We run the robotics office of a space agency and need a space station robotic arm for a new module. It will move experiments and equipment outside and help crews at work there. We expect to build one a year, counting test articles and spares.

The arm works weightless, with payloads of up to 8,000 kg. It should reach at least 8.5 m from its shoulder and place its tip within 5 mm. It must stop a full payload from 40 mm/s within 150 mm, even if the power is cut. The module is longer than the arm, so the arm has to move itself from one mounting to the next. It also has to get its middle out of the way of antennas while its tip stays still. Each place on the hull has eight M12 bolts on a 448 mm circle, a data line, and 120 V with 800 W at most. At a payload it must take hold, connect power and data, and turn a 7/16 inch bolt head with 25 N m.

For launch it must fold to 6.5 m or less and weigh no more than 720 kg with one mounting. On the ground we carry it, so it need not lift itself.

Outside there is vacuum, hard sun and deep shade. Idle electronics must stay above −40 °C. Spacewalkers will hold on to the arm, so every handhold must take 980 N in any direction. One failed circuit board must not stop the arm. If all power fails, a spacewalker must be able to turn its joints and free its grip with a 7/16 inch socket tool.

A precision machine shop will build it. It can cut gear teeth but not grind them, and at this volume we will not pay for moulds or dies. We hope to keep the hardware of one arm under 2 million euros.

# The design

**Eight tonnes that weigh nothing**

At 40 mm/s the payload carries ½ × 8,000 × 0.04² = 6.4 J. Stopping it in 150 mm takes 43 N at the tip, or about 430 N m at a joint 10 m away. I design every joint for 550 N m. The joint turns at only 0.23°/s then, so I need torque and very little power.

The arm must change mountings. A carriage would need a rail, and the hull offers only bolt circles. So both ends are the same: either can be the foot or the hand. Six joints would point the tip any way, but with the tip fixed the elbow could not move. I take seven: roll, yaw and pitch at each end, and an elbow.

Each limb has 4,080 mm from pitch axis to elbow. A further 340 leads to the yaw axis and 1,230 to the tip. Reach from the shoulder pitch axis is 2 × 4,080 + 340 + 1,230 = 9,730 mm.

An elbow on the limbs' centre line is simplest. But the electronics boxes start 355 mm from it and are 160 mm to each side, so they would meet at 48° and leave the tips 4.6 m apart. I set the hinge 195 mm inside both limbs, on brackets slanted by 36.5°. The arm now folds to 4° between its limbs and is about 5.8 m long. The slant centres the hinge in its unequal range of +30° to −176°.

The limb tubes are carbon fibre, 200 mm across with a 4 mm wall. They weigh 3.95 g/mm, where aluminium of that section weighs 6.65, and they bend less when the sun heats one side. They are bought with their holes, bonded into turned aluminium fittings and pinned.

**One drive, seven times**

One drive for all joints means one set of drawings, jigs and spares, which the price asks for. A flat frameless motor of 120 × 29 gives 1.45 N m at stall on 30 V. A strain-wave reducer has almost no play, but at 160:1 and 70% it would give 162 N m here, and the motor would have to grow more than threefold. Four planetary stages give 453:1, and at 90% that is 590 N m. At 2.9°/s, for moves without a load, 215 N m are left.

The last stage has six planets on a 48 mm radius. At 550 N m each tooth contact bears 550 / 0.048 / 6 / 2 = 955 N on a 22 mm face; three planets would double that. The seven joints have 147 gears. Sending them out for grinding works against the price, so the shop cuts them from 42CrMo4 that is bought tempered. The teeth come last and no quench distorts them. I pay for this in backlash.

Gears and motor sit in a fixed aluminium column of 190 mm, and the drum turns round it on two bought double-row bearings. Placed beside the joint, the drive would add its own length to each wrist. A 1.9 mm stainless plate takes the torque from the last carrier to the drum. It is stiff in twist and soft in bending, so a strained housing does not tilt the gears.

The brake works without power. Eight springs press with 83 N on a friction radius of 44 mm. At the least friction of 0.3 that is 1.1 N m, and 550 N m at the joint with the gears' drag. At 0.4 the joint slips at 735 N m. A shim ground for each brake sets its 0.25 mm stroke.

In a hinge, the cheek that carries the drive is held to its bridge by four M10 of 19.6 kN each, on average 42.5 mm from their centre. On bare metal, at a friction of 0.2, they hold 0.67 kN m and could slip before the brake does. A diamond-coated foil with 0.5 raises that to 1.67 kN m.

Roll joints turn ±185°. Slip rings would allow endless turning that nobody needs. Ribbon coils are good for 470° and have no sliding contacts.

**A hand that is also a foot**

A wire snare catches from farther away, but a foot needs a stiff seat and must mate three plugs. So a conical nose enters a ring on the mounting or payload, and three hooks pull that ring onto a flat seat. One motor turns three roller screws of 2 mm lead: 4.6 N m × 64/31 × 2π / 0.002 m × 0.8 = 24 kN. The seat runs from 148 to 164.1 mm radius and starts to open at 24 kN × (164.1² + 148²) / (4 × 164.1), or 1.79 kN m.

Behind the latch a three-spoked sensor feels contact forces. Three cone rods lock it when the end serves as a foot. A socket in the nose turns payload bolts with 30 N m.

**Boards, cables and cold**

Three boxes and the computer's box each hold a main and a spare board, each with its own 120 to 30 V converter. The joints' motors, resolvers and brake coils have two windings. Each end effector has one board. Eight of the ten boards are the same drive board. Power and data run inside the limb tubes and through the ribbon coils.

White blankets cover the boxes, limbs, roll joints and end effectors, with windows for the mirror radiators. The hinges' drums and cheeks are painted white. At −35 °C the computer's two windows radiate 2 × 0.33 × 0.15 m² × 182 W/m² × 0.8 = 14 W, against a 15 W heater.

**How it is made and put together**

Without moulds or dies, brackets and boxes are milled from aluminium block, round housings are turned, and thin plates and shims are laser cut. Block milling asks for open pockets with rounded corners. Main bearings are pressed on their aluminium journals by the inner ring. The outer rings slide into titanium plates, so no press force goes through the balls.

Each drive is built and its brake shimmed on the bench, then bolted between finished units from the elbow outward. The screws inside the boxes go in before the lids. Cameras come off from outside by two bolts. On the ground a post at the elbow takes a sling.

**Against the brief**

- Payload and stopping: missed, because of the joints' play. The weakest brake gives 550 / 10.07 = 55 N at the tip and stops 8,000 kg centred there in about 120 mm. With the tip held to 40 mm/s, that would do only for centres within about 0.85 m of it, as a centre farther out moves faster: at 1 m it would take about 7.7 / (550 / 11.07) = 155 mm, and at 2 m about 9.2 / (550 / 12.07) = 200 mm, which both miss. So the computer limits the payload's centre, not the tip, to 40 mm/s, and to less beyond 2 m. That gives about 6.4 / (550 / 12.07) = 140 mm at 2 m, counted from where the brake bites. But a driven joint must first cross its play of 3.5 mrad, and the centre drifts on by up to 0.0035 × 12.07 m = 42 mm, which makes 182 mm. Even centred at the tip, the payload takes 117 + 35 = 152 mm. The friction ring against the play would have to drag with more than (6.4 × 12.07 − 550 × 0.108) / 0.15 = 119 N m to bring the 182 mm down to 150, and a test must show that the arm's own mass and the brakes' delay fit in as well.
- Reach: met, 9.73 m against 8.5 m.
- Accuracy of 5 mm: missed. Play at a joint is about 3.5 mrad, which is 34 mm at full reach. The last stage alone gives (0.06 + 0.04) / 48 = 2.1 mrad. The encoder reads the output, so the computer sees the error but cannot hold the tip against it. A friction ring between column and drum must steady each joint within its play; its drag has to be tested and costs motor torque.
- Moving between mountings, and clearing antennas with the tip still: met by the two equal ends and the seventh joint.
- Mounting: met, eight 13.5 mm holes on 448 mm.
- Supply: met on paper if the cables lose under 90 W. Seven motors at stall, brakes and heaters take 612 W; with boards and converter losses that is about 710 W of 800 W. The loss in 7 × 6.4 = 45 m of ribbon each way is still to be worked out. The brakes must be lifted in turn and the end effectors' motors stay idle.
- Taking hold, power and data, and the payload bolt: met by the three hooks, the three plugs and 30 N m at the socket against 25, but not yet at full reach. There the play of three joints can put the tip 0.00175 × (9.73 + 5.65 + 1.57) m = 30 mm aside, and the nose enters a ring from only 21.6 mm. The friction rings must hold it closer.
- Folded length and mass: met as drawn, 5.8 m of 6.5 m and 643 kg of 720 kg. The stronger foot and shoulder, which both ends need, and the spare boards must fit in the 77 kg that are left.
- Idle electronics above −40 °C: missed for the cameras, and to be tested for the rest. The computer has only about 0.6 W in hand at −35 °C for leaks through blanket and brackets; if they are larger, it needs a stronger heater. At −40 °C a hinge's drum sheds 0.19 × 0.9 × 168 = 29 W, so its encoder needs the windings' heat, as below. The cameras have no heater, and each must get one.
- Vacuum and hard sun: not shown. The grease and the brakes' friction must be tested in vacuum, and the boards' and motors' temperatures in full sun worked out.
- 980 N on handholds: a long rail bends with 980 × 320 / 4 / 1,876 mm³ = 42 MPa. The seat misses it. With the joints next to the foot straight, the pull adds to a slipping brake and puts about 2.2 kN m on the foot, and one side of the seat opens while the hooks still hold. With the shoulder's yaw and pitch both at 90° it is far worse: no shoulder brake can slip, and the pull puts up to 980 N × 9.25 m = 9 kN m on the foot, which the latch is not sized for. Foot and shoulder must be sized for 9 kN m: this seat would need 24 × 9 / 1.79 = 121 kN to stay shut, so a wider one and a much stronger latch have to be worked out, at a cost in mass. The rails on the end effectors have no end caps, and set screws alone could let them slide. So a 6 mm pin goes through each of their posts and the rail; a single one bears the pull with 980 / (2 × 28.3 mm²) = 17 MPa.
- One failed board: met for the joints, unless the board shorts the one bus pair that all boards share. Missed for gripping, as an end effector has no spare. Each board must join the bus through a relay that opens when its converter is switched off, and each end effector needs a spare board, converter and motor windings, for which room must be found.
- Hand operation: met. Every joint has a 7/16 inch hexagon, and another frees the hooks in 37 turns. At the same torque, a latch of 121 kN would take about 37 × 5 = 185.
- Price: not costed against the 2 million euros; quotes and machining hours must be added up first. The common drive, the common board, unground gears and bought bearings, motors and screws serve it.

One more weak spot: the main bearings' 0.08 mm press is lost about 30 K below assembly temperature, so a joint must be warmed before it works. Its 7 W heater cannot do that in shade, where the white drum alone radiates about 0.19 m² × 0.9 × 271 W/m² = 46 W at −10 °C. So the computer also heats the motor's windings with up to 52 W, with the brake closed and the current set to give no torque. Together that is 59 W, 13 W more than the drum sheds, to cover cheeks and bridge; whether the bearings get warm enough is to be tested, and if not, the joint needs a stronger heater.

Open, not yet in the model that follows, and each holding up its release:

- foot and shoulder strength
- joint play, which spoils accuracy, stopping and taking hold
- bus relays and spare grip boards
- camera heaters

design.py (build123d, millimetres) builds the pieces and their assembly, and ends with product, the parts list, where each made piece names the folder of its shop programs. Its other words: bodies: what moves as one, the first standing still; joins: how the copies of a body hold; joints: a tree, each at 0 in the pose drawn; stops: copies that meet at the end of a range; couples: gears, screws, belts and cables; followers: pushed along until they touch; springs: their two ends; cables: drawn only; order: each copy with the way it comes from, and how far; show: about six seconds of the product at work; stands: false if it is held, hung or bolted down; mounted: what a wall, door or bench holds; yearly: how many are made in a year; spec: the ratings, loads, sizes and flows of such a product; drives: what moves each axis; tools: tool points with their payload; tolerances: datums, sizes and fits that matter, by piece. Part 1 of 6:

FILE: design.py
from collections import defaultdict, namedtuple
from functools import cache
from math import acos, atan, cos, degrees, hypot, pi, radians, sin, tan

from build123d import *


# ---- Axes
HAND = 1230  # yaw axis to the tip face
WRIST = 340  # yaw axis to pitch axis
LIMB = 4080  # pitch axis to elbow, along the limb
ELBOW_OFFSET = 195  # the elbow axis lies inside both limbs, so that they fold side by side
HINGE_RANGE, ROLL_RANGE, ELBOW_RANGE = (-120, 120), (-185, 185), (-176, 30)
ELBOW_SLANT = -sum(ELBOW_RANGE) / 4  # of each bracket; it centres the hinge in the elbow's range
POSE = {"shoulder roll": 90, "shoulder yaw": 0, "shoulder pitch": 80, "elbow": -99.5, "wrist pitch": -83, "wrist yaw": -4, "wrist roll": -98}
BASE_HEIGHT = 2382.4  # of the base point's bolting face

# ---- Screws, ISO 4762, A2-70, all set with locking compound: pitch, clearance hole, counterbore, head, hexagon
Thread = namedtuple("Thread", "pitch clearance counterbore head key")
M = {4: Thread(0.7, 4.5, 8, 7, 3), 5: Thread(0.8, 5.5, 9.5, 8.5, 4), 6: Thread(1, 6.6, 11, 10, 5), 8: Thread(1.25, 9, 15, 13, 6), 10: Thread(1.5, 11, 18, 16, 8)}
BUTTON_HEAD = {4: (7.6, 2.2), 6: (10.5, 3.3)}  # ISO 7380
BEARINGS = {"6804": (20, 32, 7, 23.8), "7002": (15, 32, 9, 20.6), "7201": (12, 32, 10, 18.3)}  # bore, outside, width, inner ring
LEAD_IN = 0.6
CABLE_HOLE, LEAD_HOLE = 16, 5  # for the bushes that cables and leads pass through
PILOT_PLAY, BOND_GAP, PRESS = 0.08, 0.1, 0.03  # on the diameter
SEAT_PRESS, SEAT_PLAY, JOURNAL_PRESS = 0.02, 0.03, 0.01  # of a small bearing: held or sliding in its housing, and on its shaft
MAIN_PRESS = 0.08  # of a main bearing on its aluminium journal, which shrinks from it in the cold; it slides into its titanium plate, which grows with it
PIN_PRESS, PIN_PLAY = 0.02, 0.03  # of a dowel, in the piece that keeps it and in the one that is put over it
SLOT_PLAY, SLOT_FLOAT = 0.08, 0.5  # of a dowel that only clocks a piece, in its slot: across, and each way along it
SCREW_SEAT, MOTOR_SEAT, WORM_SEAT = BEARINGS["7201"][1] - SEAT_PRESS, BEARINGS["6804"][1] + SEAT_PLAY, BEARINGS["7002"][1] + SEAT_PLAY
SCREW_RELIEF = 27  # behind a roller screw's bearing, whose outer ring alone meets the shoulder
PILOT_H = 3
Spring = namedtuple("Spring", "outer wire fitted free coils")

# ---- Drive of a joint. z is the joint's axis, 0 in the middle of the drum, the motor above
Stage = namedtuple("Stage", "module sun planet ring count top width carrier pin")
STAGES = (Stage(1.5, 19, 35, 89, 3, 27, 8, 6, 8), Stage(1.5, 19, 35, 89, 3, 12, 10, 8, 8),
          Stage(2, 22, 23, 68, 3, -7, 14, 10, 12), Stage(2, 28, 20, 68, 6, -32, 22, 13.6, 12))  # 453 to 1
GEAR_GAP, THRUST_PLATE_T, THRUST_RING_T = 0.5, 0.38, (0.91, 0.46, 0.46, 0.46)  # bronze fills each gap, under and over the planets: the whole stack floats 0.7
# Play at the joint, in mrad: stage four 2.1, ring spline 0.5, stage three 0.65, the rest 0.25; 3.5 in all. The encoder reads the output, behind it.
BACKLASH = 0.03  # off each tooth, so 0.06 a mesh; cut teeth need more than ground and matched ones
BUSH_PLAY = 0.08  # of a loose bush; pressed into its planet it runs 0.04 clear of an m6 pin
PIN_LENGTHS, BUSH_LENGTHS, BUSH_WALL = (14, 18, 24, 40), (8, 10, 12, 20), 1
SPLINE_TIP = 0.4  # in modules: a sun's teeth are topped where they are pressed into the carrier, and the full teeth below are its shoulder
PIN_TAIL = 4  # the last stage's pins go on through the flexible plate, and drive it; plate and carrier are reamed for them together, and stay a marked pair
RING_D, RING_SPLIT, RING_FLOAT = 153, -3, 0.2
DOG_COUNT, DOG_W, DOG_H, DOG_BORE, DOG_PLAY = 3, 24, 3, 142, 0.04
SPLINE_MODULE, SPLINE_TEETH, COUPLING_T, COUPLING_D, RETAINER_T = 2, 80, 12, 204, 1.9
COUPLING_SCREWS, COUPLING_PINS = (87.5, 6, 0), (87.5, 3, 30)  # radius, count, first angle
HUB_SCREWS = 26, 6, 30
FLEX_T = 1.9
COLUMN_D, COLUMN_END, COLUMN_TOP, COLUMN_BORE = 190, -42, 74, 154
JOURNAL_D = COLUMN_D + MAIN_PRESS
PARTITION = 28, 38
WAY_W, WAY_FLOOR, WAY_ANGLES = 36, 33, (180, 90)  # cable ways through cheek and column
MOTOR_D, MOTOR_L, MOTOR_Z, ROTOR_D, ROTOR_BORE = 120, 29, 42, 84, 34
RESOLVER_D, RESOLVER_BORE, RESOLVER_L, RESOLVER_Z, RESOLVER_GAP_D = 65, 30, 20, 78, 46
MOTOR_BEARING_Z, LEAD_SLOT = (31, 99), 10
WAVE_SPRING, WAVE_ROOM, WAVE_NIP, WAVE_COUNT = (26.5, 32.1, 0.3), 1, 0.2, 3  # under the lower motor bearing: bore, free outside and strip; its fitted height
SUN_SEAT_D = 12
SHIELD_D, MAGNET_Z, SHIELD_SCREWS = 144, 108, (66.5, 4, 45)
GAP_SHIM_T, GAP_SHIM_BLANK = 1.1, 1.52
SHIELD_TOP = MAGNET_Z - GAP_SHIM_T
MAGNET_D, MAGNET_BORE, MAGNET_FLANGE, MAGNET_TOP = 112, 40, 4, 126
COIL_R, COIL_H = (35, 47), 12
BRAKE_GAP, RESIDUAL_GAP, ARMATURE_D, ARMATURE_T, DISC_D, DISC_T, DISC_HUB = 0.25, 0.3, 124, 5, 96, 4.75, (24, 145)
LINING_BORE, LINING_T = 80, 1
ARMATURE_Z = MAGNET_TOP + RESIDUAL_GAP + BRAKE_GAP
ARMATURE_TOP = ARMATURE_Z + ARMATURE_T
DISC_Z = ARMATURE_TOP + 2 * LINING_T
# The springs press with 83 N: with the gears' drag the joint holds 550 N m at the ceramic's least friction of 0.3, and slips by 750 N m at 0.4.
# The coil lifts them with 30 V for 0.3 s, which pulls 280 N cold and 180 N at 80 C, and then holds them at 60% of that, with 165 N or more.
BRAKE_SPRINGS, BRAKE_SPRING = (27.5, 8, 22.5), Spring(7, 0.8, 12, 17.5, 8)
BRAKE_SWITCH_AT, BRAKE_SWITCH = (60, 67), (6, 12, 14)  # radius and angle; size
BRAKE_PINS = 51.5, 2, 0
HEX, SHAFT_TOP = 11.1, 156  # 7/16 inch hexagon of the spacewalkers' tool
MAIN_BEARING = 190, 240, 24, 214  # bore, outside, width, parting of the rings
ENCODER_Z, ENCODER_R, ENCODER_SCREWS = 52, (112, 134), (127, 3, 90)
ENCODER_PILOT, ENCODER_PLAY, ENCODER_KEY = 226, 0.04, (91, 12)  # the disc's spigot in the end plate; the reader's key in the column: inner radius, width
RIBBON_Z, RIBBON_H, RIBBON_R = (-13, 17), 26, 135
RIBBON_T, RIBBON_TURNS, RIBBON_PITCH = 1.6, 9, 3.1  # 6.4 m: from 8.3 turns against the guide to 9.6 on the hub, which is 470 degrees

# ---- Drum and yoke of a hinge
DRUM_D, DRUM_WALL, DRUM_END, DRUM_REGISTER = 304, 5, 70, 298
DRUM_SCREWS = 142, 8, 22.5
PLATE_D, PLATE_T = 306, 28
PLATE_TOP = DRUM_END + PLATE_T
SCALE_T, SCALE_W, SCALE_Z, SCALE_STEP = 0.76, 20, 73.5, 5
SCALE_SEAT = DRUM_D - 2 * SCALE_T - 2 * BOND_GAP  # the band lies flush with the drum and under the plate's rim, so that no glove meets its edges
PAD_X, PAD_W = 165, 124
BRIDGE_X, BRIDGE_W, BRIDGE_R, CHANNEL_DEPTH = WRIST - PAD_X, 136, 158, 13
BRIDGE_T, BRIDGE_SHIM_T, FRICTION_SHIM_T = 27, 0.76, 0.2
# Four M10 at 19.6 kN on a friction shim of 0.5 hold the driving cheek to 1660 N m; two slipping brakes put 1470 on it. The dowels only locate it
BRIDGE_SCREWS = [(x, side * y) for x, y in ((-165, 28), (-162, 57)) for side in (-1, 1)]
BRIDGE_DOWELS, BRIDGE_DOWEL = [(-163.5, side * 42.5) for side in (-1, 1)], 10
FACE_BOLTS, FACE_PILOT, FACE_BORE = 84, 60, 44  # the bolted face between two units: square of M10, pilot, cable hole
FACE_PINS, PAD_PINS = (48, 2, 0), (48, 2, 90)  # its two dowels; on a drum they lie along the axis
CHEEK_D, CHEEK_Z, CHEEK_T, CHEEK_BORE = 292, 102, 12, 146
CHEEK_TOP = CHEEK_Z + CHEEK_T
CHEEK_SCREWS, WINDOW_R, GROOVE_DEPTH = (84, 8, 22.5), 88, 7
STOP_R, STOP_D, STOP_ANGLE, STOP_DEPTH = 131, 12, 120.6, 5  # a hinge stops 1 degree past its range; the elbow's cameras would meet at 1.7
ELBOW_PINS = [side * (HINGE_RANGE[1] - (ELBOW_RANGE[1] - ELBOW_RANGE[0]) / 2) for side in (-1, 1)]  # two stop pins shorten the elbow's travel
SWITCH_R, SWITCH_SUNK = {True: STOP_R, False: 114}, {True: 4, False: 5.5}  # in a hinge's cheek, over the stop pin; in a roll joint's, beside the slider
SWITCH_SIZE = 18, 7, 4.5  # of a roll joint's
EDGE_SWITCH, EDGE_GAP = (4, 10), 0.5  # a small switch that sees an edge to 0.1: diameter and length; its distance from what it sees
EDGE_HOLE = EDGE_SWITCH[0] + BOND_GAP
HINGE_SWITCH_L, HINGE_SIGNAL = 6, 122.6  # a hinge's is a short one, flush in the roof of the stop pin's groove: it is on from half a degree past the range to the stop
CAP_T, CAP_PROFILE, CAP_PORT, CAP_SCREWS = 1.21, ((136, 0), (121, 0), (59, 35), (15, 35)), 30, (130, 4, 45)
BLOCK_AT, BLOCK_SIZE, HEATER_AT, HEATER_SIZE = (0, 96), (30, 12, 9), (50, 86), (30, 16, 1)

# ---- Roll joint
ROLL_AT = 416  # yaw axis to the middle of its drive
NECK_D, NECK_WALL, NECK_FLOOR, NECK_FLARE, NECK_SCREWS = 192, 11, 16, (272, 284, 127), (138, 6, 30)
BEVEL_Z, BEVEL_D, BEVEL_REACH = 170, 48, 172.5
BEVEL_SEAT, BEVEL_FLANGE, BEVEL_SCREWS, BEVEL_PINS = 92, (54, 74, 6), [(-14, 34), (14, 34)], [(0, 42), (21, -20)]  # the flat on the neck, and the gearbox's flange on it
SLIDER_HALF, SLIDER_TRAVEL, SLIDER_PLAY = 6, 14, 0.2  # degrees; the stop pin meets the slider at 174, and pushes it to the end of its slot at 188
# A roll joint's limit is two switches in series. One sees a flag pin of the drum within 1.3 degrees of 187.5, and again a turn earlier;
# the other sees the slider, which is that far over only past 182. Together they are on from 186.2 to the stop, and nowhere else
FLAG_R, FLAG_PIN, FLAG_ANGLES, SLIDER_SIGNAL = 142, (6, 16), (-7.5, 7.5), 18
ROLL_PLATE_Z = COLUMN_END + PLATE_T
OUTPUT_BORE = 270

# ---- Electronics boxes and limbs. x runs along the limb from the elbow
BOX_W, BOX_H, BOX_WALL, BOX_END, BOX_WEB, BOX_CORNER = 314, 220, 16, 16, 6, 21
BOX_L, COMPUTER_L, COMPUTER_SHIFT = 330, 440, 30
ELBOW_BOX_X, COMPUTER_X, WRIST_BOX_X = 520, 585, 3635
BOX_PILOT, BOX_SCREWS, BOX_PINS = 156, (90, 8, 22.5), (90, 2, 90)
RIB, RIB_DEPTH = 8, 11
LID_T, LID_RISE, RADIATOR_T = 6, 34, 6.5
BOX_WINDOW, BOX_WINDOW_X, COMPUTER_WINDOW, COMPUTER_WINDOW_X, RADIATOR_LAP = (176, 170), 50, (330, 150), -10, 8
BOARD, BOARD_T, BOARD_HOLES, BOARD_LIFT = (200, 150), 1.6, (180, 130), 10
GAP_PAD, GAP_PAD_X = (24, 120), 62  # under the motor bridges
BOARD_Z = BOX_WEB / 2 + BOARD_LIFT
INLETS = {"supply": (-88, 44), "bus in": (-88, 16), "bus out": (-88, -12), "camera": (-88, -40)}  # plugs on the boards
OUTLETS, CONTACTOR_OUTLET = ((88, -42), (88, 0), (88, 42)), (-44, -66)
CONVERTER, CONVERTER_HOLES, CONVERTER_Y = (117, 56, 13), 107, 110
BOX_HEATER = 75, 25, 1  # on each face of the web, across the board from the converter that feeds it; keeps an idle box above -35 C
BRACKET_H, BRACKET_WALL, BRACKET_END, BRACKET_WEB = 204, 8, 23, 5
HOIST_AT, HOIST_POST, HOIST_SUNK = (270, 104), ((30, 62), (24, 84)), 9  # on the yoke bracket; diameter and height of the post's foot and head
CONE_D = 140
FITTING_L, FITTING_NECK, FITTING_SOCKET, FITTING_FLANGE = 160, (148, 158), (80, 212, 230), 18
TUBE_D, TUBE_WALL = 200, 4
TUBE_BOND, TUBE_PINS, TUBE_PIN_Z = 0.2, (TUBE_D / 2 - TUBE_WALL, 6, 0), 125
TUBE_PIN_HOLE = 8.3
BAND_D, BAND_W, BAND_FLAT, BAND_FLATS = 252, 38, 122, (90, 270, 0)  # two for handrails, and one on the inner side for the camera
BANDS_X = 990, 1070, 1310, 2800, 3030

# ---- Handrails and cameras
RAIL, RAIL_WALL, RAIL_SPANS, RAIL_HEIGHT = 25.4, 3.2, {"Long": 320, "Short": 230}, 106
POST_L, POST_W, POST_HEAD, POST_FOOT, POST_SCREWS = 36, 28, 38, (62, 8), [(-11, -25), (11, 25)]
TETHER_D, TETHER_T, TETHER_Z, TETHER_PLATE, TETHER_SCREWS = 46, 7, 42, (34, 40, 4), (22, 28)
HAND_POST_L, GLOVE_R = 56, 1.5  # radius on the edges that a glove meets
RAIL_PIN = 6, 35  # through each hand post and its rail, which has no end caps
RAIL_CAP = 30, 9
BOX_RAIL_X, BOX_RAIL_Z = -26, 70
CAMERA, CAMERA_WALL, CAMERA_LID_T = (300, 180, 76), 5, 3.04
CAMERA_SHOE, CAMERA_FEET, SHOE_SUNK = (270, 56, 12), (240, 36), 6.5  # the shoe stays on the arm, by four screws
CAMERA_BOLTS, CAMERA_BOSS, CAMERA_PINS, BOLT_HEM = (-66, 34), 20, (-30, 100), (32, 16, 6)  # along the middle line
CAMERA_PLUG = 10, 4  # its nose; the dowels enter 4 before it
LENS_D, LAMP_D, LAMP_Y = 50, 24, 55
HOOD_L = 120

# ---- End effector. z is the distance from the yaw axis
SENSOR_Z, SENSOR_T, SENSOR_HUB, SENSOR_SCREWS = ROLL_AT + DRUM_END, 24, 110, (42, 6, 0)
SENSOR_SPOKES, SENSOR_PINS, SENSOR_RELIEF, LOCK_RODS = (0, 3, 90), (42, 2, 30), 3, (92, 3, 30)
REAR_Z, REAR_T, FRONT_Z, FRONT_T, BULKHEAD = 520, 16, 855, 20, 344
PANEL_T, PANEL_SCREWS = 6.35, (-120, 0, 120)
PANEL_Z, PANEL_L = (REAR_Z + FRONT_Z + FRONT_T) / 2, FRONT_Z + FRONT_T - REAR_Z
PANEL_PIN = 60
HAND_WINDOW = 300, 316
GAUGE, GAUGE_R, SPOKE_W = (10, 8, 1), 68, 18  # at the spokes' roots, where they bend most
CABLE_R = 128
CAM_Z, CAM_T, CAM_BEARING, CAM_LIFT, CAM_TURN = 568, 16, (120, 150, 16, 135), 3, 60
CAM_PLAY, CAM_SHOULDERS = (0.06, 0.04), (127, 142)  # of the crossed roller bearing, on its hub and in the wheel; both rings are clamped by their faces
CAM_CLAMP_D, CAM_CLAMP_T, CAM_CLAMP_SCREWS = 176, 1.9, (81, 6, 0)
WORM_MODULE, WORM_RATIO, WORM_D, WORM_L, WORM_BACKLASH = 2, 105, 24, 40, 0.06
WORM_Y, WORM_Z, WORM_MOTOR_X = (WORM_MODULE * WORM_RATIO + WORM_D) / 2, CAM_Z + CAM_T / 2, 88
WORM_SPAN, WORM_END, WORM_HOUSING, WORM_BASE_T = 100, 76, (-66, 76), 22  # between its bearings; its driven end; the housing's far end and width
WORM_CAP, WORM_CAP_SCREWS = (54, 4), (22.5, 3, 90)
LOCK_D, LOCK_HEAD, LOCK_HEAD_SIZE, LOCK_COLLAR, LOCK_SEAT = 10, 555, (16, 3), 3, (6, 2)  # the seat's hole and its 45 degree cone, which cannot wedge
LOCK_SHOE, LOCK_SHOE_STEM = (12, 4), (5, 5)  # 5.8 kN at the motor's peak press a shoe on the bronze with 60 MPa
LOCK_STOPS, LOCK_STOP_FLANGE, LOCK_GAP = (120, *LOCK_RODS[1:]), (24, 5), 0.1  # the sensor is free within this gap: 6.7 kN and 280 N m
LOCK_SHIM_T, STOP_SHIM, BUSH_SHIM = 0.5, (9, 15), (16, 22)  # shims, chosen to suit, set that gap in pull and in push
LOCK_SPRING = Spring(14, 1, LOCK_HEAD - REAR_Z - REAR_T - LOCK_COLLAR, 26, 4)
GEARMOTOR, GEARMOTOR_FLANGE, GEARMOTOR_PILOT, GEARMOTOR_SHAFT, GEARMOTOR_SCREWS = (52, 70), (76, 5), 30, (10, 42), (32, 3, 90)
WORM_SHAFT, TOOL_SHAFT = (10, 23), (18, 24)
SHAFT_HEXAGONS = {WORM_SHAFT: (8, 12), TOOL_SHAFT: (15, 22)}  # across flats, and length; the tool's 45 N m press its flats with 120 MPa
TOOL_PIN, TOOL_STROKE, TOOL_SPRING = 19.5, 12, Spring(11, 0.7, 18, 24, 4)  # the stop pin's distance from the motor's face
HAND_HEATER, HAND_HEATER_Y = (60, 24, 1), 128  # three give 45 W; the radiators shed 25 W at -40 C
CONTACTOR, CONTACTOR_HOLES, CONTACTOR_Y = (56, 30, 30), 46, 104
LATCH_MODULE, LATCH_PINION, LATCH_WHEEL, LATCH_GEAR_Z, LATCH_GEAR_T = 2, 31, 64, 843, 10
ROLLER_SCREWS = LATCH_MODULE * (LATCH_PINION + LATCH_WHEEL) / 2, 3, 90
CRANK_WHEEL, CRANK_ANGLE, CRANK_BUSH = 210, 225, (17, 19, 20)  # the hand drive meshes with this screw's wheel, and stands in this corner of the bulkhead
ROLLER_D, ROLLER_LEAD, ROLLER_END, ROLLER_NUT, ROLLER_NUT_HOLES = 15, 2, 823, (30, 44), 42
PLATFORM_Z, PLATFORM_T, PLATFORM_D, LATCH_STROKE = 974, 16, 292, 36
LATCH_SIGNALS = 0, 12, PLATFORM_T + LATCH_STROKE  # where three switches see an edge of the platform: home, hooks out, open
SEAT_SWITCH_R, SEAT_GAP, HOOK_GAUGE_Z, HOOK_LEAD_R = 156, 0.2, 26, 137  # beside each hook a switch in the seat sees the fixture's lip, and a gauge feels the pull
HOOKS, HOOK_T, HOOK_W, HOOK_CLAW, HOOK_TAIL = (118, 3, 30), 16, 22, (34, 14), 34
CLEVIS_H, CLEVIS_SCREWS, HOOK_PIN = 20, 54, 10
HOOK_Z = PLATFORM_Z + PLATFORM_T + CLEVIS_H
GUIDE_R, GUIDE_SPAN = HOOKS[0] + (HOOK_W + HOOK_PIN) / 2, HOOK_W + HOOK_PIN + 0.2
HOOK_SPRING = Spring(13, 2, 27, 33, 6)  # 30 N at the claw of an open hook
BARREL_D, BARREL_BORE, BARREL_END, BARREL_REGISTER, BARREL_FLAT = 326, 304.8, 1175, 306, 160
BARREL_SCREWS, HAND_RAILS_Z = (158, 6, 15), 1028
# The screws hold each end of the barrel to 640 N m, and a roll joint's brake slips at up to 750: a dowel clocks each end, and bears all of that with 170 MPa
BARREL_PIN, BARREL_PIN_SUNK, BARREL_PIN_OUT = (BARREL_SCREWS[0], 1, 105), 10, 6
NOSE_SEAT, NOSE_R, LIP_T = 1187, (148, 120), 12
NOSE_Z = BARREL_END - PILOT_H
PLUGS, PLUG_D, PLUG_L = (58, 3, 30), 26, 28
# A fixture's three pointed pins find funnels in the nose from 23.5 aside, more than the 21.6 that the lip lets by. They take the roll torque, and are home before the plugs meet.
KEY_PINS, KEY_D, KEY_L, KEY_TIP, KEY_FUNNEL = ((66, 90), (66, 210), (50, 330)), 16, (20, 34), (3, 7), 50  # radius and angle: the third lets the nose seat one way only
SOCKET_D, SOCKET_Z = 24, NOSE_Z + 2 + TOOL_STROKE
BASE_D, BASE_BORE, BASE_FLANGE, BASE_END, BASE_SCREWS, BASE_BOLTS = 396, 332, (480, 14), 1276, (178, 12, 15), (224, 8, 0)
BASE_HOLES = 13.5, 10  # for the hull's M12 bolts, and for the cables

# ---- Blankets: half width, half height and corner radius of their sections
CLOTH = 1.5
SLEEVE_R = BAND_D / 2 + CLOTH
SLEEVES_X = (870, 1700), (1700, 3270)
BOX_SECTION = 160, BOX_H / 2 + LID_T + LID_RISE + RADIATOR_T + CLOTH, 22
COMPUTER_SECTION = 160, BOX_H / 2 + 2 * LID_T + RADIATOR_T + CLOTH, 22
HAND_SECTION = (BULKHEAD / 2 + PANEL_T + RADIATOR_T + CLOTH,) * 2 + (16,)
DOME, DOME_PLEATS, PLEAT = ((143, 0), (138, 9), (101, 28), (62, 41)), 14, 3.5
COLLAR = ((172, 98, 116, 44), (212, 112, 174, 50), (300, 168, 174, 66), (378, 168, 174, 80))
DOME_PORT, COLLAR_PORT_D = 36, 26  # for the spacewalkers' tool
STRAP = 150, 80, 18
PORT_HEM, HAND_FLAP, BOX_FLAP, COMPUTER_FLAP, STUD = (62, DOME_PORT, 12), (230, 320), (56, 270), (38, 200), (16, 3)
LIMB_COVERS = {"Limb flap": (920, 1600, 22, 88), "Limb seam": (1710, 3260, -7, 7)}  # from, to, and the angles of their edges from the inner side
BARREL_STUDS, HAND_STUDS = ((220, 940), (320, 940), (340, 1035)), ((132, 775), (-105, 715))  # angle or distance aside, and distance from the yaw axis


# ---------------------------------------------------------------- Features that many pieces share
UPWARD, DOWNWARD = (Align.CENTER, Align.CENTER, Align.MIN), (Align.CENTER, Align.CENTER, Align.MAX)
HERE, FLIP = Location(), Rot(180, 0, 0)


def polar(radius, angle):
    return radius * cos(radians(angle)), radius * sin(radians(angle))


def angles(pattern):
    return [pattern[2] + 360 * k / pattern[1] for k in range(pattern[1])]


def circle(pattern, z=0):
    """The places of a bolt circle (radius, count, first angle), each with its x pointing outward."""
    return [Rot(0, 0, angle) * Pos(pattern[0], 0, z) for angle in angles(pattern)]


def corners(length, width, z=0):
    return [Pos(x * length / 2, y * width / 2, z) for x in (-1, 1) for y in (-1, 1)]


def turned(places):
    """The same places, seen from below."""
    return [place * FLIP for place in places]


def section(*points):
    """The half section of a turned piece through (r, z), or (r, z, chamfer)."""
    outline = []
    for before, (r, z, *edge), after in zip(points[-1:] + points[:-1], points, points[1:] + points[:1]):
        here = Vector(r, z)
        outline += [here + (Vector(*other[:2]) - here).normalized() * edge[0] for other in (before, after)] if any(edge) else [here]
    with BuildSketch(Plane.XZ) as half:
        Polygon(*outline, align=None)
    return half.sketch


def ring_section(bore, outside, bottom, top, edge=LEAD_IN):
    return section((bore / 2, bottom, edge), (outside / 2, bottom, edge), (outside / 2, top, edge), (bore / 2, top, edge))


def drilled(places, diameter, depth):
    """Holes that go down from each place."""
    with Locations(*places):
        Cylinder(diameter / 2, depth, align=DOWNWARD, mode=Mode.SUBTRACT)


def tapped(places, size, depth):
    """Blind threads, drilled three pitches deeper."""
    drilled(places, size, depth)
    drilled(places, round(size - M[size].pitch, 1), depth + 3 * M[size].pitch)


def reamed(places, dowel, depth, fit=-PIN_PRESS):
    """Blind dowel holes, drilled a little deeper than the reamer goes."""
    drilled(places, dowel + fit, depth)
    drilled(places, dowel - (0.2 if dowel < 13 else 0.5), depth + 1)


def radial(pattern, z):
    """The places of a bolt circle, each with its z pointing outward."""
    return [place * Rot(0, 90, 0) for place in circle(pattern, z)]


def seated(places, diameter, depth, lead_in=LEAD_IN):
    """Bores with a lead-in, for a spigot or a bearing."""
    drilled(places, diameter, depth)
    with Locations(*places):
        Cone(diameter / 2 - LEAD_IN, diameter / 2 + lead_in, lead_in + LEAD_IN, align=DOWNWARD, mode=Mode.SUBTRACT)


def pilot(place, seat):
    """A spigot with a lead-in, for a seat of this diameter."""
    radius = (seat - PILOT_PLAY) / 2
    with Locations(place):
        Cylinder(radius, PILOT_H - LEAD_IN, align=UPWARD)
        with Locations((0, 0, PILOT_H)):
            Cone(radius, radius - LEAD_IN, LEAD_IN, align=DOWNWARD)


def slotted(places, dowel, depth):
    """Slots for dowels, each along its place's x."""
    with BuildSketch(*[Plane(place) for place in places]) as slots:
        SlotCenterToCenter(2 * SLOT_FLOAT, dowel + SLOT_PLAY)
    extrude(slots.sketch, amount=-depth, mode=Mode.SUBTRACT)


def counterbored(places, size, sunk, depth):
    drilled(places, M[size].counterbore, sunk)
    drilled(places, M[size].clearance, depth)


def flank_angle(module, teeth, radius, thinner):
    """Half the angle that a 20 degree involute tooth takes at a radius."""
    involute = lambda angle: tan(angle) - angle
    base = module * teeth / 2 * cos(radians(20))
    return degrees((pi / 2 - thinner / module) / teeth + involute(radians(20)) - involute(acos(min(1, base / radius))))


def tooth_points(module, teeth, thinner, tip, root, steps=2):
    """(radius, half angle) up one flank."""
    pitch = module * teeth / 2
    start = max(pitch * cos(radians(20)), pitch - root * module)
    radii = [start + (pitch + tip * module - start) * k / steps for k in range(steps + 1)]
    return [(radius, flank_angle(module, teeth, radius, thinner)) for radius in radii]


def gear_outline(module, teeth, thinner=BACKLASH):
    """A spur gear with a tooth on +x."""
    flank, root = tooth_points(module, teeth, thinner, 1, 1), module * (teeth / 2 - 1.25)
    foot = flank[0][1] + degrees(0.2 * module / root)
    point = lambda radius, angle: Vector(*polar(radius, angle))
    edges = []
    for at in angles((0, teeth, 0)):
        for side in (-1, 1):
            edges.append(Edge.make_line(point(root, at + side * foot), point(flank[0][0], at + side * flank[0][1])))
            edges.append(Edge.make_three_point_arc(*[point(radius, at + side * half) for radius, half in flank]))
        edges.append(Edge.make_line(*[point(flank[2][0], at + side * flank[2][1]) for side in (-1, 1)]))
        edges.append(Edge.make_line(point(root, at + foot), point(root, at + 360 / teeth - foot)))
    outline = Face(Wire(edges))
    return outline if outline.normal_at().Z > 0 else -outline


def broach_outline(module, teeth, tip=1.25, root=0.9, wider=BACKLASH):
    """The corners of the toothed hole in a ring gear or a splined hub, with a gap on +x."""
    flank = tooth_points(module, teeth, -wider, tip, root, 4)
    return [polar(radius, at + side * half) for at in angles((0, teeth, 0)) for side in (-1, 1) for radius, half in flank[::-side]]


def toothed_hole(outline, bottom, top):
    with BuildSketch(Plane.XY.offset(bottom)) as hole:
        Polygon(*outline, align=None)
    extrude(hole.sketch, amount=top - bottom, mode=Mode.SUBTRACT)


def hexagon(across, plane):
    with BuildSketch(plane) as sketch:
        RegularPolygon(across / 2, 6, major_radius=False, rotation=30)
    return sketch.sketch


# ---------------------------------------------------------------- The drive of a joint
def orbit(stage):
    return stage.module * (stage.sun + stage.planet) / 2


def planet_circle(stage):
    return orbit(stage), stage.count, 0


def carrier_top(stage):
    return stage.top - stage.width - GEAR_GAP


def spline_outline(k):
    """The hole in carrier k into which the topped teeth of the next sun are pressed."""
    return broach_outline(STAGES[k + 1].module, STAGES[k + 1].sun, SPLINE_TIP + 0.1, 0.7, -BACKLASH - PRESS / 2)


def sun_span(k):
    """Each sun but the first reaches up through the carrier that drives it."""
    return STAGES[k].top - STAGES[k].width, carrier_top(STAGES[k - 1]) if k else STAGES[k].top


def sun_shoulder(k):
    return carrier_top(STAGES[k - 1]) - STAGES[k - 1].carrier


def spline_radius(k):
    return STAGES[k].module * (STAGES[k].sun / 2 + SPLINE_TIP)


def carrier_radius(stage):
    return orbit(stage) + stage.pin


def sun_bore(k):
    return SUN_SEAT_D if k < 2 else 2 * SUN_SEAT_D


def planet_bore(k):
    return STAGES[k].pin + 2 * BUSH_WALL


@cache
def make_sun(k):
    bottom, top = sun_span(k)
    with BuildPart() as sun:
        extrude(gear_outline(STAGES[k].module, STAGES[k].sun).moved(Pos(0, 0, bottom)), amount=top - bottom)
        drilled([Pos(0, 0, top)], sun_bore(k), top - bottom)
        if k:
            revolve(ring_section(2 * spline_radius(k), 4 * spline_radius(k), sun_shoulder(k), top, 0), Axis.Z, mode=Mode.SUBTRACT)
    return sun.part


@cache
def make_planet(k):
    stage = STAGES[k]
    with BuildPart() as planet:
        extrude(gear_outline(stage.module, stage.planet), amount=stage.width)
        drilled([Pos(0, 0, stage.width)], planet_bore(k), stage.width)
    return planet.part


@cache
def make_carrier(k):
    stage = STAGES[k]
    top, last = carrier_top(stage), k == len(STAGES) - 1
    with BuildPart() as carrier:
        revolve(ring_section(2 * SUN_SEAT_D, 2 * carrier_radius(stage), top - stage.carrier, top, 0.3), Axis.Z)
        drilled(circle(planet_circle(stage), top), stage.pin - PRESS, stage.carrier)
        if last:
            drilled(circle(HUB_SCREWS, top), 8, stage.carrier)
        else:
            toothed_hole(spline_outline(k), top - stage.carrier, top)
    return carrier.part


@cache
def make_thrust_plate(k):
    """Lies on a carrier, over its pins. The planets and their sun run on it, and it shuts the next sun's teeth off from them."""
    with BuildPart() as plate:
        with BuildSketch():
            Circle(carrier_radius(STAGES[k]))
            with Locations(*circle(planet_circle(STAGES[k]))):
                Circle(STAGES[k].pin / 2 + 0.15, mode=Mode.SUBTRACT)
        extrude(amount=THRUST_PLATE_T)
    return plate.part


@cache
def make_thrust_ring(k):
    """Keeps a stage's planets on their pins; it is bonded under the carrier or the partition above."""
    stage = STAGES[k]
    with BuildPart() as ring:
        with BuildSketch():
            Circle(carrier_radius(stage))
            Circle(stage.module * (stage.sun / 2 + 1) + 0.3, mode=Mode.SUBTRACT)
        extrude(amount=THRUST_RING_T[k])
    return ring.part


RING_BOTTOM = COLUMN_END - COUPLING_T + RING_FLOAT


@cache
def make_input_ring():
    """Ring gear of stages one and two; its dogs stand in the notches of the output ring."""
    top = PARTITION[0] - RING_FLOAT
    with BuildPart() as ring:
        revolve(ring_section(STAGES[0].module * (STAGES[0].ring - 2), RING_D, RING_SPLIT - DOG_H, top, 0.1), Axis.Z)
        with BuildSketch(Plane.XY.offset(RING_SPLIT)):
            Circle(RING_D)
            with Locations(*circle((RING_D / 2, DOG_COUNT, 0))):
                Rectangle(40, DOG_W - DOG_PLAY, mode=Mode.SUBTRACT)
        extrude(amount=-DOG_H, mode=Mode.SUBTRACT)
        drilled([Pos(0, 0, RING_SPLIT)], DOG_BORE, DOG_H)
        toothed_hole(broach_outline(STAGES[0].module, STAGES[0].ring), RING_SPLIT - DOG_H, top)
    return ring.part


@cache
def make_output_ring():
    """Ring gear of stages three and four, which floats by its outer teeth in the coupling."""
    with BuildPart() as ring:
        extrude(gear_outline(SPLINE_MODULE, SPLINE_TEETH).moved(Pos(0, 0, RING_BOTTOM)), amount=COUPLING_T - 2 * RING_FLOAT)
        with Locations((0, 0, RING_BOTTOM)):
            Cylinder(RING_D / 2, RING_SPLIT - RING_BOTTOM, align=UPWARD)
        with BuildSketch(Plane.XY.offset(RING_SPLIT)):
            Circle(DOG_BORE / 2)
            with Locations(*circle((RING_D / 2, DOG_COUNT, 0))):
                Rectangle(40, DOG_W)
        extrude(amount=-DOG_H - RING_FLOAT, mode=Mode.SUBTRACT)
        toothed_hole(broach_outline(STAGES[3].module, STAGES[3].ring), RING_BOTTOM, RING_SPLIT)
    return ring.part


@cache
def make_coupling():
    """On a roll joint its rim also clamps the lower main bearing, and is faced to suit for the two bearings' preload."""
    with BuildPart() as coupling:
        revolve(ring_section(COLUMN_BORE, COUPLING_D, COLUMN_END - COUPLING_T, COLUMN_END, 0.3), Axis.Z)
        toothed_hole(broach_outline(SPLINE_MODULE, SPLINE_TEETH), COLUMN_END - COUPLING_T, COLUMN_END)
        drilled(circle(COUPLING_SCREWS, COLUMN_END), M[6].clearance, COUPLING_T)
        drilled(circle(COUPLING_PINS, COLUMN_END), 6 + PIN_PLAY, COUPLING_T)
    return coupling.part


@cache
def make_ring_retainer():
    with BuildPart() as retainer:
        with BuildSketch():
            Circle(COUPLING_D / 2 - 4)
            Circle(RING_D / 2 - 3, mode=Mode.SUBTRACT)
            with Locations(*circle(COUPLING_SCREWS)):
                Circle(M[6].clearance / 2, mode=Mode.SUBTRACT)
        extrude(amount=RETAINER_T)
    return retainer.part


@cache
def make_flex_plate():
    """Stiff in twist and soft in bending, so that the housing's strain does not reach the teeth."""
    with BuildPart() as plate:
        with BuildSketch():
            Circle(DRUM_REGISTER / 2 - 0.2)
            Circle(SUN_SEAT_D, mode=Mode.SUBTRACT)
            for pattern, diameter in ((DRUM_SCREWS, M[6].clearance), (HUB_SCREWS, M[8].clearance), (planet_circle(STAGES[-1]), STAGES[-1].pin - PRESS), ((CABLE_R - 12, 8, 0), 40), ((74, 8, 22.5), 28)):
                with Locations(*circle(pattern)):
                    Circle(diameter / 2, mode=Mode.SUBTRACT)
        extrude(amount=FLEX_T)
    return plate.part


def ways(start, end, z):
    """The two cable ways between two radii."""
    with BuildSketch(Plane.XY.offset(z)) as sketch:
        with Locations(*[Rot(0, 0, angle) * Pos((start + end) / 2, 0) for angle in WAY_ANGLES]):
            RectangleRounded(end - start, WAY_W, 5)
    return sketch.sketch


@cache
def make_column():
    """Holds the gears below its partition and the motor above; the drum turns round it."""
    bearing_d, floor = MOTOR_SEAT, MOTOR_BEARING_Z[0] - WAVE_ROOM
    outer, stator, pilot, top = JOURNAL_D / 2, (MOTOR_D + BOND_GAP) / 2, (CHEEK_BORE - PILOT_PLAY) / 2, COLUMN_TOP + PILOT_H
    lip = bearing_d / 2 - 3
    with BuildPart() as column:
        revolve(section((COLUMN_BORE / 2, COLUMN_END, LEAD_IN), (outer, COLUMN_END, LEAD_IN), (outer, COLUMN_TOP, LEAD_IN), (pilot, COLUMN_TOP), (pilot, top, LEAD_IN),
                        (stator, top, LEAD_IN), (stator, MOTOR_Z), (stator - 5, MOTOR_Z), (stator - 5, PARTITION[1]), (bearing_d / 2, PARTITION[1], 0.4),
                        (bearing_d / 2, floor), (lip, floor), (lip, PARTITION[0]), (COLUMN_BORE / 2, PARTITION[0])), Axis.Z)
        extrude(ways(66, outer + 10, top), amount=WAY_FLOOR - top, mode=Mode.SUBTRACT)
        with Locations((0, stator, MOTOR_Z + 8)):  # the motor's leads go down this slot with their stator
            Box(LEAD_SLOT, 20, top, align=UPWARD, mode=Mode.SUBTRACT)
        with BuildSketch(Plane.XY.offset(top)):  # keyway and shoulder of the encoder's reader
            with Locations((0, -outer)):
                RectangleRounded(ENCODER_KEY[1], 2 * (outer - ENCODER_KEY[0] + 5), 5)
        extrude(amount=ENCODER_Z - top, mode=Mode.SUBTRACT)
        tapped(circle(CHEEK_SCREWS, COLUMN_TOP), 8, 22)
        tapped(circle(SHIELD_SCREWS, top), 4, 12)
        tapped(turned(circle(COUPLING_SCREWS, COLUMN_END)), 6, 14)
        reamed(turned(circle(COUPLING_PINS, COLUMN_END)), 6, 10)
    return column.part


DISC_PIN = Plane((DISC_HUB[0] / 2, 0, DISC_HUB[1] - 3.5), z_dir=(1, 0, 0)).location


@cache
def make_motor_shaft():
    journal, width = (BEARINGS["6804"][0] + JOURNAL_PRESS) / 2, BEARINGS["6804"][2]
    lower, upper = MOTOR_BEARING_Z
    sun, rotor, resolver = (SUN_SEAT_D + PRESS) / 2, (ROTOR_BORE - BOND_GAP) / 2, (RESOLVER_BORE - BOND_GAP) / 2
    end, shoulder = sun_span(0)[0], journal + 1.8
    with BuildPart() as shaft:
        revolve(section((0, end), (sun, end, LEAD_IN), (sun, sun_span(0)[1]), (journal, sun_span(0)[1], LEAD_IN), (journal, lower + width), (shoulder, lower + width),
                        (shoulder, MOTOR_Z - 3), (rotor + 2, MOTOR_Z - 3), (rotor + 2, MOTOR_Z), (rotor, MOTOR_Z), (rotor, RESOLVER_Z, LEAD_IN), (resolver, RESOLVER_Z),
                        (resolver, RESOLVER_Z + RESOLVER_L, LEAD_IN), (shoulder, RESOLVER_Z + RESOLVER_L), (shoulder, upper), (journal, upper),
                        (journal, upper + width + 2, LEAD_IN), (journal - 2, upper + width + 2), (journal - 2, DISC_Z), (0, DISC_Z)), Axis.Z)
        extrude(hexagon(HEX, Plane.XY.offset(DISC_Z)), amount=SHAFT_TOP - DISC_Z)
        drilled([DISC_PIN], 3 + PIN_PLAY, DISC_HUB[0])
    return shaft.part


SHIELD_SLOT = RESOLVER_Z + RESOLVER_L / 2 + 3


@cache
def make_motor_shield():
    """Carries the resolver and the upper motor bearing, which the wave spring and the brake keep against its lip."""
    bearing_d, width = MOTOR_SEAT, BEARINGS["6804"][2]
    seat, pilot, bore = COLUMN_TOP + PILOT_H, (MOTOR_D + BOND_GAP - PILOT_PLAY) / 2, (RESOLVER_D + BOND_GAP) / 2
    resolver_top, bearing_top = RESOLVER_Z + RESOLVER_L, MOTOR_BEARING_Z[1] + width
    boss = (MAGNET_BORE - PILOT_PLAY) / 2
    with BuildPart() as shield:
        revolve(section((bore, COLUMN_TOP, LEAD_IN), (pilot, COLUMN_TOP, LEAD_IN), (pilot, seat), (SHIELD_D / 2, seat, LEAD_IN), (SHIELD_D / 2, SHIELD_TOP, LEAD_IN),
                        (boss, SHIELD_TOP), (boss, MAGNET_Z + PILOT_H, LEAD_IN), (bearing_d / 2 - 2, MAGNET_Z + PILOT_H), (bearing_d / 2 - 2, bearing_top), (bearing_d / 2, bearing_top),
                        (bearing_d / 2, resolver_top + 0.5, 0.4), (bore - 3, resolver_top + 0.5), (bore - 3, resolver_top), (bore, resolver_top)), Axis.Z)
        drilled(circle(SHIELD_SCREWS, SHIELD_TOP), M[4].clearance, SHIELD_TOP - seat)
        with Locations((0, 0, SHIELD_SLOT)):  # open below, so that it goes over the resolver's leads
            Box(LEAD_SLOT, SHIELD_D, SHIELD_SLOT - COLUMN_TOP, align=(Align.CENTER, Align.MIN, Align.MAX), mode=Mode.SUBTRACT)
    return shield.part


@cache
def make_brake_gap_shim():
    """Under the magnet. Each brake's stack is measured after bonding, and its shim is ground to between 0.6 and 1.5, for a stroke of 0.25 within 0.02"""
    with BuildPart() as shim:
        with BuildSketch():
            Circle(SHIELD_D / 2 - LEAD_IN)
            Circle(MAGNET_BORE / 2 + 0.2, mode=Mode.SUBTRACT)
            with Locations(*circle(SHIELD_SCREWS)):
                Circle(M[4].clearance / 2, mode=Mode.SUBTRACT)
        extrude(amount=GAP_SHIM_T)
    return shim.part


COIL_PORT = Plane((0, MAGNET_D / 2, MAGNET_TOP - 7), z_dir=(0, 1, 0)).location


@cache
def make_brake_magnet():
    flange = MAGNET_Z + MAGNET_FLANGE
    with BuildPart() as magnet:
        revolve(section((MAGNET_BORE / 2, MAGNET_Z, LEAD_IN), (SHIELD_D / 2, MAGNET_Z, LEAD_IN), (SHIELD_D / 2, flange, LEAD_IN), (MAGNET_D / 2, flange),
                        (MAGNET_D / 2, MAGNET_TOP, LEAD_IN), (MAGNET_BORE / 2, MAGNET_TOP, LEAD_IN)), Axis.Z)
        with BuildSketch(Plane.XY.offset(MAGNET_TOP)):
            Circle(COIL_R[1])
            Circle(COIL_R[0], mode=Mode.SUBTRACT)
        extrude(amount=-COIL_H, mode=Mode.SUBTRACT)
        drilled(circle(BRAKE_SPRINGS, MAGNET_TOP), BRAKE_SPRING.outer + 0.6, BRAKE_SPRING.fitted - (ARMATURE_Z - MAGNET_TOP))
        drilled(circle(BRAKE_PINS, MAGNET_TOP), 4 - PIN_PRESS, MAGNET_TOP - MAGNET_Z)
        drilled(circle(SHIELD_SCREWS, flange), M[4].clearance, MAGNET_FLANGE)
        drilled([COIL_PORT], LEAD_HOLE, MAGNET_D / 2 - COIL_R[1] + 1)
    return magnet.part


@cache
def make_brake_shim():
    """Not magnetic. The armature lands on it, so that what magnetism stays in the steel holds 23 N against the springs' 86."""
    with BuildPart() as shim:
        with BuildSketch():
            Circle(MAGNET_D / 2 - LEAD_IN)
            Circle(COIL_R[0], mode=Mode.SUBTRACT)
            with Locations(*circle(BRAKE_PINS)):
                Circle(2.15, mode=Mode.SUBTRACT)
        extrude(amount=RESIDUAL_GAP)
    return shim.part


@cache
def make_brake_armature():
    with BuildPart() as armature:
        revolve(ring_section(MAGNET_BORE, ARMATURE_D, ARMATURE_Z, ARMATURE_TOP, 0.3), Axis.Z)
        drilled(circle(BRAKE_PINS, ARMATURE_TOP), 4.2, ARMATURE_T)
    return armature.part


@cache
def make_brake_disc():
    hub, top = DISC_HUB[0] / 2, DISC_HUB[1]
    with BuildPart() as disc:
        revolve(section((0, DISC_Z), (DISC_D / 2, DISC_Z, 0.3), (DISC_D / 2, DISC_Z + DISC_T, 0.3), (hub, DISC_Z + DISC_T), (hub, top, LEAD_IN), (0, top)), Axis.Z)
        extrude(hexagon(HEX + 0.06, Plane.XY.offset(DISC_Z)), amount=top - DISC_Z, mode=Mode.SUBTRACT)
        drilled([DISC_PIN], 3 - PIN_PRESS, 2 * hub)
    return disc.part


@cache
def make_spring(sizes):
    with BuildPart() as spring:
        Cylinder(sizes.outer / 2, sizes.fitted, align=UPWARD)
        Cylinder(sizes.outer / 2 - sizes.wire, sizes.fitted, align=UPWARD, mode=Mode.SUBTRACT)
    return spring.part


# ---------------------------------------------------------------- Drum, yoke and roll housing
PAD_FACE = Plane.YZ.offset(PAD_X).location

@cache
def make_drum(bottom, pad):
    """A thin shell with eight bosses for the end plates' screws; a hinge's drum has the pad for the next unit."""
    inner, lobe = DRUM_D / 2 - DRUM_WALL, DRUM_SCREWS[0] - RIBBON_R
    floor = bottom + FLEX_T * pad
    with BuildPart() as drum:
        with BuildSketch(Plane.XY.offset(bottom - PILOT_H)) as outline:
            Circle(DRUM_D / 2)
            if pad:
                Rectangle(PAD_X, PAD_W, align=(Align.MIN, Align.CENTER))
                fillet([v for v in outline.vertices() if v.X < PAD_X - 1 and abs(abs(v.Y) - PAD_W / 2) < 0.01], 10)
        extrude(amount=DRUM_END - bottom + 2 * PILOT_H)
        with BuildSketch(Plane.XY.offset(bottom - PILOT_H)) as room:
            Circle(inner)
            with Locations(*circle(DRUM_SCREWS)):
                Circle(lobe, mode=Mode.SUBTRACT)
            fillet([v for v in room.vertices() if abs(v.Y) > 1], 10)
        extrude(amount=DRUM_END - bottom + 2 * PILOT_H, mode=Mode.SUBTRACT)
        seated([Pos(0, 0, DRUM_END + PILOT_H)], DRUM_REGISTER, PILOT_H)
        seated([Pos(0, 0, bottom - PILOT_H) * FLIP], DRUM_REGISTER, floor - bottom + PILOT_H)
        tapped(circle(DRUM_SCREWS, DRUM_END) + turned(circle(DRUM_SCREWS, floor)), 6, 18)
        if pad:
            pilot(PAD_FACE, FACE_PILOT)
            drilled([PAD_FACE * Pos(0, 0, PILOT_H)], FACE_BORE, 26)
            drilled([PAD_FACE * place for place in corners(FACE_BOLTS, FACE_BOLTS)], 10, 40)
            reamed([PAD_FACE * place for place in circle(PAD_PINS)], 8, 8)
    return drum.part


def make_hinge_drum():
    return make_drum(-DRUM_END, True)


def make_roll_drum():
    return make_drum(ROLL_PLATE_Z, False)


END_PLATE_SUNK, ENCODER_SUNK, STOP_PIN_DEPTH = 18, 8, 19.5
FLAG_Z = CHEEK_Z - EDGE_GAP - FLAG_PIN[1]


def stop_pins(pins, z):
    return [Rot(0, 0, angle) * Pos(STOP_R, 0, z) for angle in pins]


@cache
def make_end_plate():
    """Closes the drum, takes the outer ring of a main bearing, which the preload keeps against its lip, and centres the encoder's disc in its bore."""
    seat, spigot, shoulder = (MAIN_BEARING[1] + SEAT_PLAY) / 2, (DRUM_REGISTER - PILOT_PLAY) / 2, DRUM_END + PILOT_H + 0.2
    with BuildPart() as plate:
        revolve(section((ENCODER_PILOT / 2, DRUM_END, LEAD_IN), (spigot, DRUM_END, LEAD_IN), (spigot, shoulder), (SCALE_SEAT / 2, shoulder, LEAD_IN), (SCALE_SEAT / 2, SCALE_Z + SCALE_W),
                        (PLATE_D / 2, SCALE_Z + SCALE_W, LEAD_IN), (PLATE_D / 2, PLATE_TOP, 1.5), (seat, PLATE_TOP, LEAD_IN), (seat, COLUMN_TOP), (ENCODER_PILOT / 2, COLUMN_TOP)), Axis.Z)
        counterbored(circle(DRUM_SCREWS, PLATE_TOP), 6, END_PLATE_SUNK, PLATE_T)
        counterbored(circle(ENCODER_SCREWS, PLATE_TOP), 4, ENCODER_SUNK, PLATE_T)
        reamed(stop_pins((0, *ELBOW_PINS), PLATE_TOP), STOP_D, STOP_PIN_DEPTH)
        drilled(stop_pins((0, *ELBOW_PINS), PLATE_TOP), 5, PLATE_T)  # vents
        reamed([Pos(-FLAG_R, 0, PLATE_TOP)], FLAG_PIN[0], PLATE_TOP - FLAG_Z)
        drilled([Pos(-FLAG_R, 0, PLATE_TOP)], 4, PLATE_T)
        with BuildSketch(Plane.XY.offset(PLATE_TOP)):
            with Locations((-CABLE_R - 1, 0)):
                SlotOverall(WAY_W, 11, rotation=90)
        extrude(amount=-PLATE_T, mode=Mode.SUBTRACT)
    return plate.part


SCALE_R, SCALE_SEAM = (SCALE_SEAT + BOND_GAP) / 2, 0.4  # degrees left open, and filled by the glue
TICK_W, TICK_DEPTH = 1.2, 0.25  # brushed after engraving to a shallow vee, with no edge that catches a glove
SCALE_TICKS = [(angle, SCALE_W * (0.8 if angle % 30 == 0 else 0.5)) for angle in range(SCALE_STEP, 360, SCALE_STEP)]


@cache
def make_scale_band():
    """Angle marks for the spacewalker who turns the joint by hand."""
    radius = SCALE_R
    with BuildPart() as band:
        revolve(section((radius, 0), (radius + SCALE_T, 0), (radius + SCALE_T, SCALE_W), (radius, SCALE_W)).rotate(Axis.Z, SCALE_SEAM / 2), Axis.Z, 360 - SCALE_SEAM)
        for length in sorted({length for _, length in SCALE_TICKS}):
            with BuildSketch(Plane.XY.offset(2)):
                with Locations(*[Rot(0, 0, angle) * Pos(radius + SCALE_T, 0) for angle, other in SCALE_TICKS if other == length]):
                    Polygon((-TICK_DEPTH, 0), (TICK_DEPTH, -TICK_W), (TICK_DEPTH, TICK_W), align=None)
            extrude(amount=length, mode=Mode.SUBTRACT)
    return band.part


CHEEK_SUNK = 8.5
SWITCH_ANGLES = {True: (-HINGE_SIGNAL, HINGE_SIGNAL), False: (180 - SLIDER_SIGNAL, 180 + SLIDER_SIGNAL)}
HINGE_SWITCHES = [Rot(0, 0, angle) * Pos(STOP_R, 0, CHEEK_Z + STOP_DEPTH) * FLIP for angle in SWITCH_ANGLES[True]]
FLAG_SWITCHES = [Rot(0, 0, angle) * Pos(FLAG_R, 0, CHEEK_Z) * FLIP for angle in FLAG_ANGLES]


@cache
def make_cheek(arm):
    """Its spigot carries the inner ring of a main bearing. A hinge's cheek has an arm to the bridge; a roll joint's is round."""
    journal, bore = JOURNAL_D / 2, CHEEK_BORE / 2
    with BuildPart() as cheek:
        with BuildSketch(Plane.XY.offset(CHEEK_Z)) as outline:
            Circle(CHEEK_D / 2)
            if arm:
                Rectangle(BRIDGE_X, BRIDGE_W, align=(Align.MAX, Align.CENTER))
                fillet([v for v in outline.vertices() if v.X > 1 - BRIDGE_X and abs(abs(v.Y) - BRIDGE_W / 2) < 0.01], 20)
        extrude(amount=CHEEK_T)
        revolve(section((0, COLUMN_TOP), (journal, COLUMN_TOP, LEAD_IN), (journal, PLATE_TOP), (COUPLING_D / 2, PLATE_TOP), (COUPLING_D / 2, CHEEK_Z), (0, CHEEK_Z)), Axis.Z)
        seated([Pos(0, 0, COLUMN_TOP) * FLIP], CHEEK_BORE, CHEEK_TOP - COLUMN_TOP)
        extrude(ways(bore - 10, WINDOW_R, CHEEK_TOP), amount=COLUMN_TOP - CHEEK_TOP, mode=Mode.SUBTRACT)
        counterbored(circle(CHEEK_SCREWS, CHEEK_TOP), 8, CHEEK_SUNK, CHEEK_TOP - COLUMN_TOP)
        with BuildSketch(Plane.XY.offset(CHEEK_TOP)):
            start, end = SWITCH_R[arm] - SWITCH_SIZE[0] / 2 - (20 if arm else 13), STOP_R + 10 * arm
            with Locations(*[Rot(0, 0, angle) * Pos((start + end) / 2, 0) for angle in SWITCH_ANGLES[arm]]):
                SlotOverall(end - start, SWITCH_SIZE[1] + 1)
        extrude(amount=-SWITCH_SUNK[arm], mode=Mode.SUBTRACT)
        if arm:
            drilled(HINGE_SWITCHES, EDGE_HOLE, CHEEK_T)
            with Locations((-bore, 0, CHEEK_TOP)):
                Box(BRIDGE_X, WAY_W, GROOVE_DEPTH, align=(Align.MAX, Align.CENTER, Align.MAX), mode=Mode.SUBTRACT)
            with BuildSketch(Plane.XY.offset(CHEEK_TOP)):
                with Locations((-BRIDGE_X, 0)):
                    RectangleRounded(2 * CHANNEL_DEPTH + 10, WAY_W, 5)
            extrude(amount=-CHEEK_T, mode=Mode.SUBTRACT)
            with BuildSketch(Plane.XY.offset(CHEEK_Z)):  # the stop pin runs in this groove
                SlotArc(Edge.make_circle(STOP_R, start_angle=-STOP_ANGLE, end_angle=STOP_ANGLE), STOP_D + 2)
            extrude(amount=STOP_DEPTH, mode=Mode.SUBTRACT)
            drilled([Pos(*at, CHEEK_TOP) for at in BRIDGE_SCREWS], M[10].clearance, CHEEK_T)
            drilled([Pos(*at, CHEEK_TOP) for at in BRIDGE_DOWELS], BRIDGE_DOWEL + PIN_PLAY, CHEEK_T)
            drilled(circle(CAP_SCREWS, CHEEK_TOP), 4, CHEEK_T)
        else:
            drilled(circle(NECK_SCREWS, CHEEK_TOP), 8, CHEEK_T)
            extrude(slider_arc(SLIDER_HALF + SLIDER_TRAVEL, STOP_D + 2, CHEEK_Z), amount=CHEEK_T, mode=Mode.SUBTRACT)
            drilled(FLAG_SWITCHES, EDGE_HOLE, CHEEK_T)
            with BuildSketch(Plane.XY.offset(CHEEK_TOP)):  # the leads of the flag's switches go under the neck
                with Locations(*[Rot(0, 0, angle) * Pos(CHEEK_D / 2, 0) for angle in FLAG_ANGLES]):
                    SlotOverall(CHEEK_D - 2 * (WINDOW_R + 8), SWITCH_SIZE[1] + 1)
            extrude(amount=-SWITCH_SUNK[arm], mode=Mode.SUBTRACT)
    return cheek.part


def slider_arc(half, width, z):
    with BuildSketch(Plane.XY.offset(z)) as arc:
        SlotArc(Edge.make_circle(STOP_R, start_angle=180 - half, end_angle=180 + half), width)
    return arc.sketch


SLIDER_Z = PLATE_TOP + SLIDER_PLAY, CHEEK_TOP - SLIDER_PLAY


@cache
def make_stop_slider():
    """The hard stop of a roll joint, which turns more than once round. It is shut in its slot by end plate and neck; the stop pin bears in the hollows at its ends"""
    hollow = STOP_D + 4
    with BuildPart() as slider:
        extrude(slider_arc(SLIDER_HALF, STOP_D + 2 - SLIDER_PLAY, SLIDER_Z[0]), amount=SLIDER_Z[1] - SLIDER_Z[0])
        with BuildSketch(Plane.XY.offset(SLIDER_Z[0])):
            for side in (-1, 1):
                end = Rot(0, 0, 180 + side * SLIDER_HALF) * Pos(STOP_R, side * (hollow - STOP_D) / 2)
                with Locations(end):
                    Circle(hollow / 2)
                with Locations(end * Pos(0, side * 2)):  # blunts the hollow's horns
                    Rectangle(2 * hollow, hollow)
        extrude(amount=CHEEK_Z - SLIDER_Z[0], mode=Mode.SUBTRACT)
    return slider.part


BRIDGE_FACE = Plane((-BRIDGE_X, 0, 0), x_dir=(0, 1, 0), z_dir=(-1, 0, 0)).location
BRIDGE_GRIP = 12


def bridge_outline(z):
    with BuildSketch(Plane.XY.offset(z)) as outline:
        with Locations((-BRIDGE_X, 0)):
            Rectangle(BRIDGE_T, BRIDGE_W, align=(Align.MIN, Align.CENTER))
        Circle(BRIDGE_R, mode=Mode.SUBTRACT)
    return outline.sketch


@cache
def make_bridge_shim(thickness=BRIDGE_SHIM_T):
    """Goes in once the drive is over the bridge; its thickness is chosen to preload the two main bearings."""
    with BuildPart() as shim:
        extrude(bridge_outline(0), amount=thickness)
        drilled([Pos(*at, thickness) for at in BRIDGE_SCREWS], M[10].clearance, thickness)
        drilled([Pos(*at, thickness) for at in BRIDGE_DOWELS], BRIDGE_DOWEL + 0.4, thickness)
    return shim.part


@cache
def make_friction_shim():
    """Under the cheek that carries the drive, with a notch for the cables."""
    with BuildPart() as shim:
        add(make_bridge_shim(FRICTION_SHIM_T))
        with Locations((-BRIDGE_X, 0)):
            Box(2 * CHANNEL_DEPTH, WAY_W, 2 * FRICTION_SHIM_T, mode=Mode.SUBTRACT)
    return shim.part


@cache
def make_bridge():
    """Joins the two cheeks, and is bolted to the unit before."""
    with BuildPart() as bridge:
        extrude(bridge_outline(BRIDGE_SHIM_T - CHEEK_Z), amount=2 * CHEEK_Z - BRIDGE_SHIM_T - FRICTION_SHIM_T)
        seated([BRIDGE_FACE], FACE_PILOT, PILOT_H + 0.5)
        with BuildSketch(Plane.YZ.offset(-BRIDGE_X)):
            with Locations((0, CHEEK_Z / 2)):
                RectangleRounded(WAY_W, CHEEK_Z + 20, 10)
        extrude(amount=CHANNEL_DEPTH, mode=Mode.SUBTRACT)
        counterbored(turned([BRIDGE_FACE * place for place in corners(FACE_BOLTS, FACE_BOLTS, -30)]), 10, 30 - BRIDGE_GRIP, 30)
        for end in (HERE, FLIP):
            tapped([end * Pos(*at, CHEEK_Z) for at in BRIDGE_SCREWS], 10, 22)
            reamed([end * Pos(*at, CHEEK_Z) for at in BRIDGE_DOWELS], BRIDGE_DOWEL, 14)
        reamed([BRIDGE_FACE * place for place in circle(FACE_PINS)], 8, 9, PIN_PLAY)
    return bridge.part
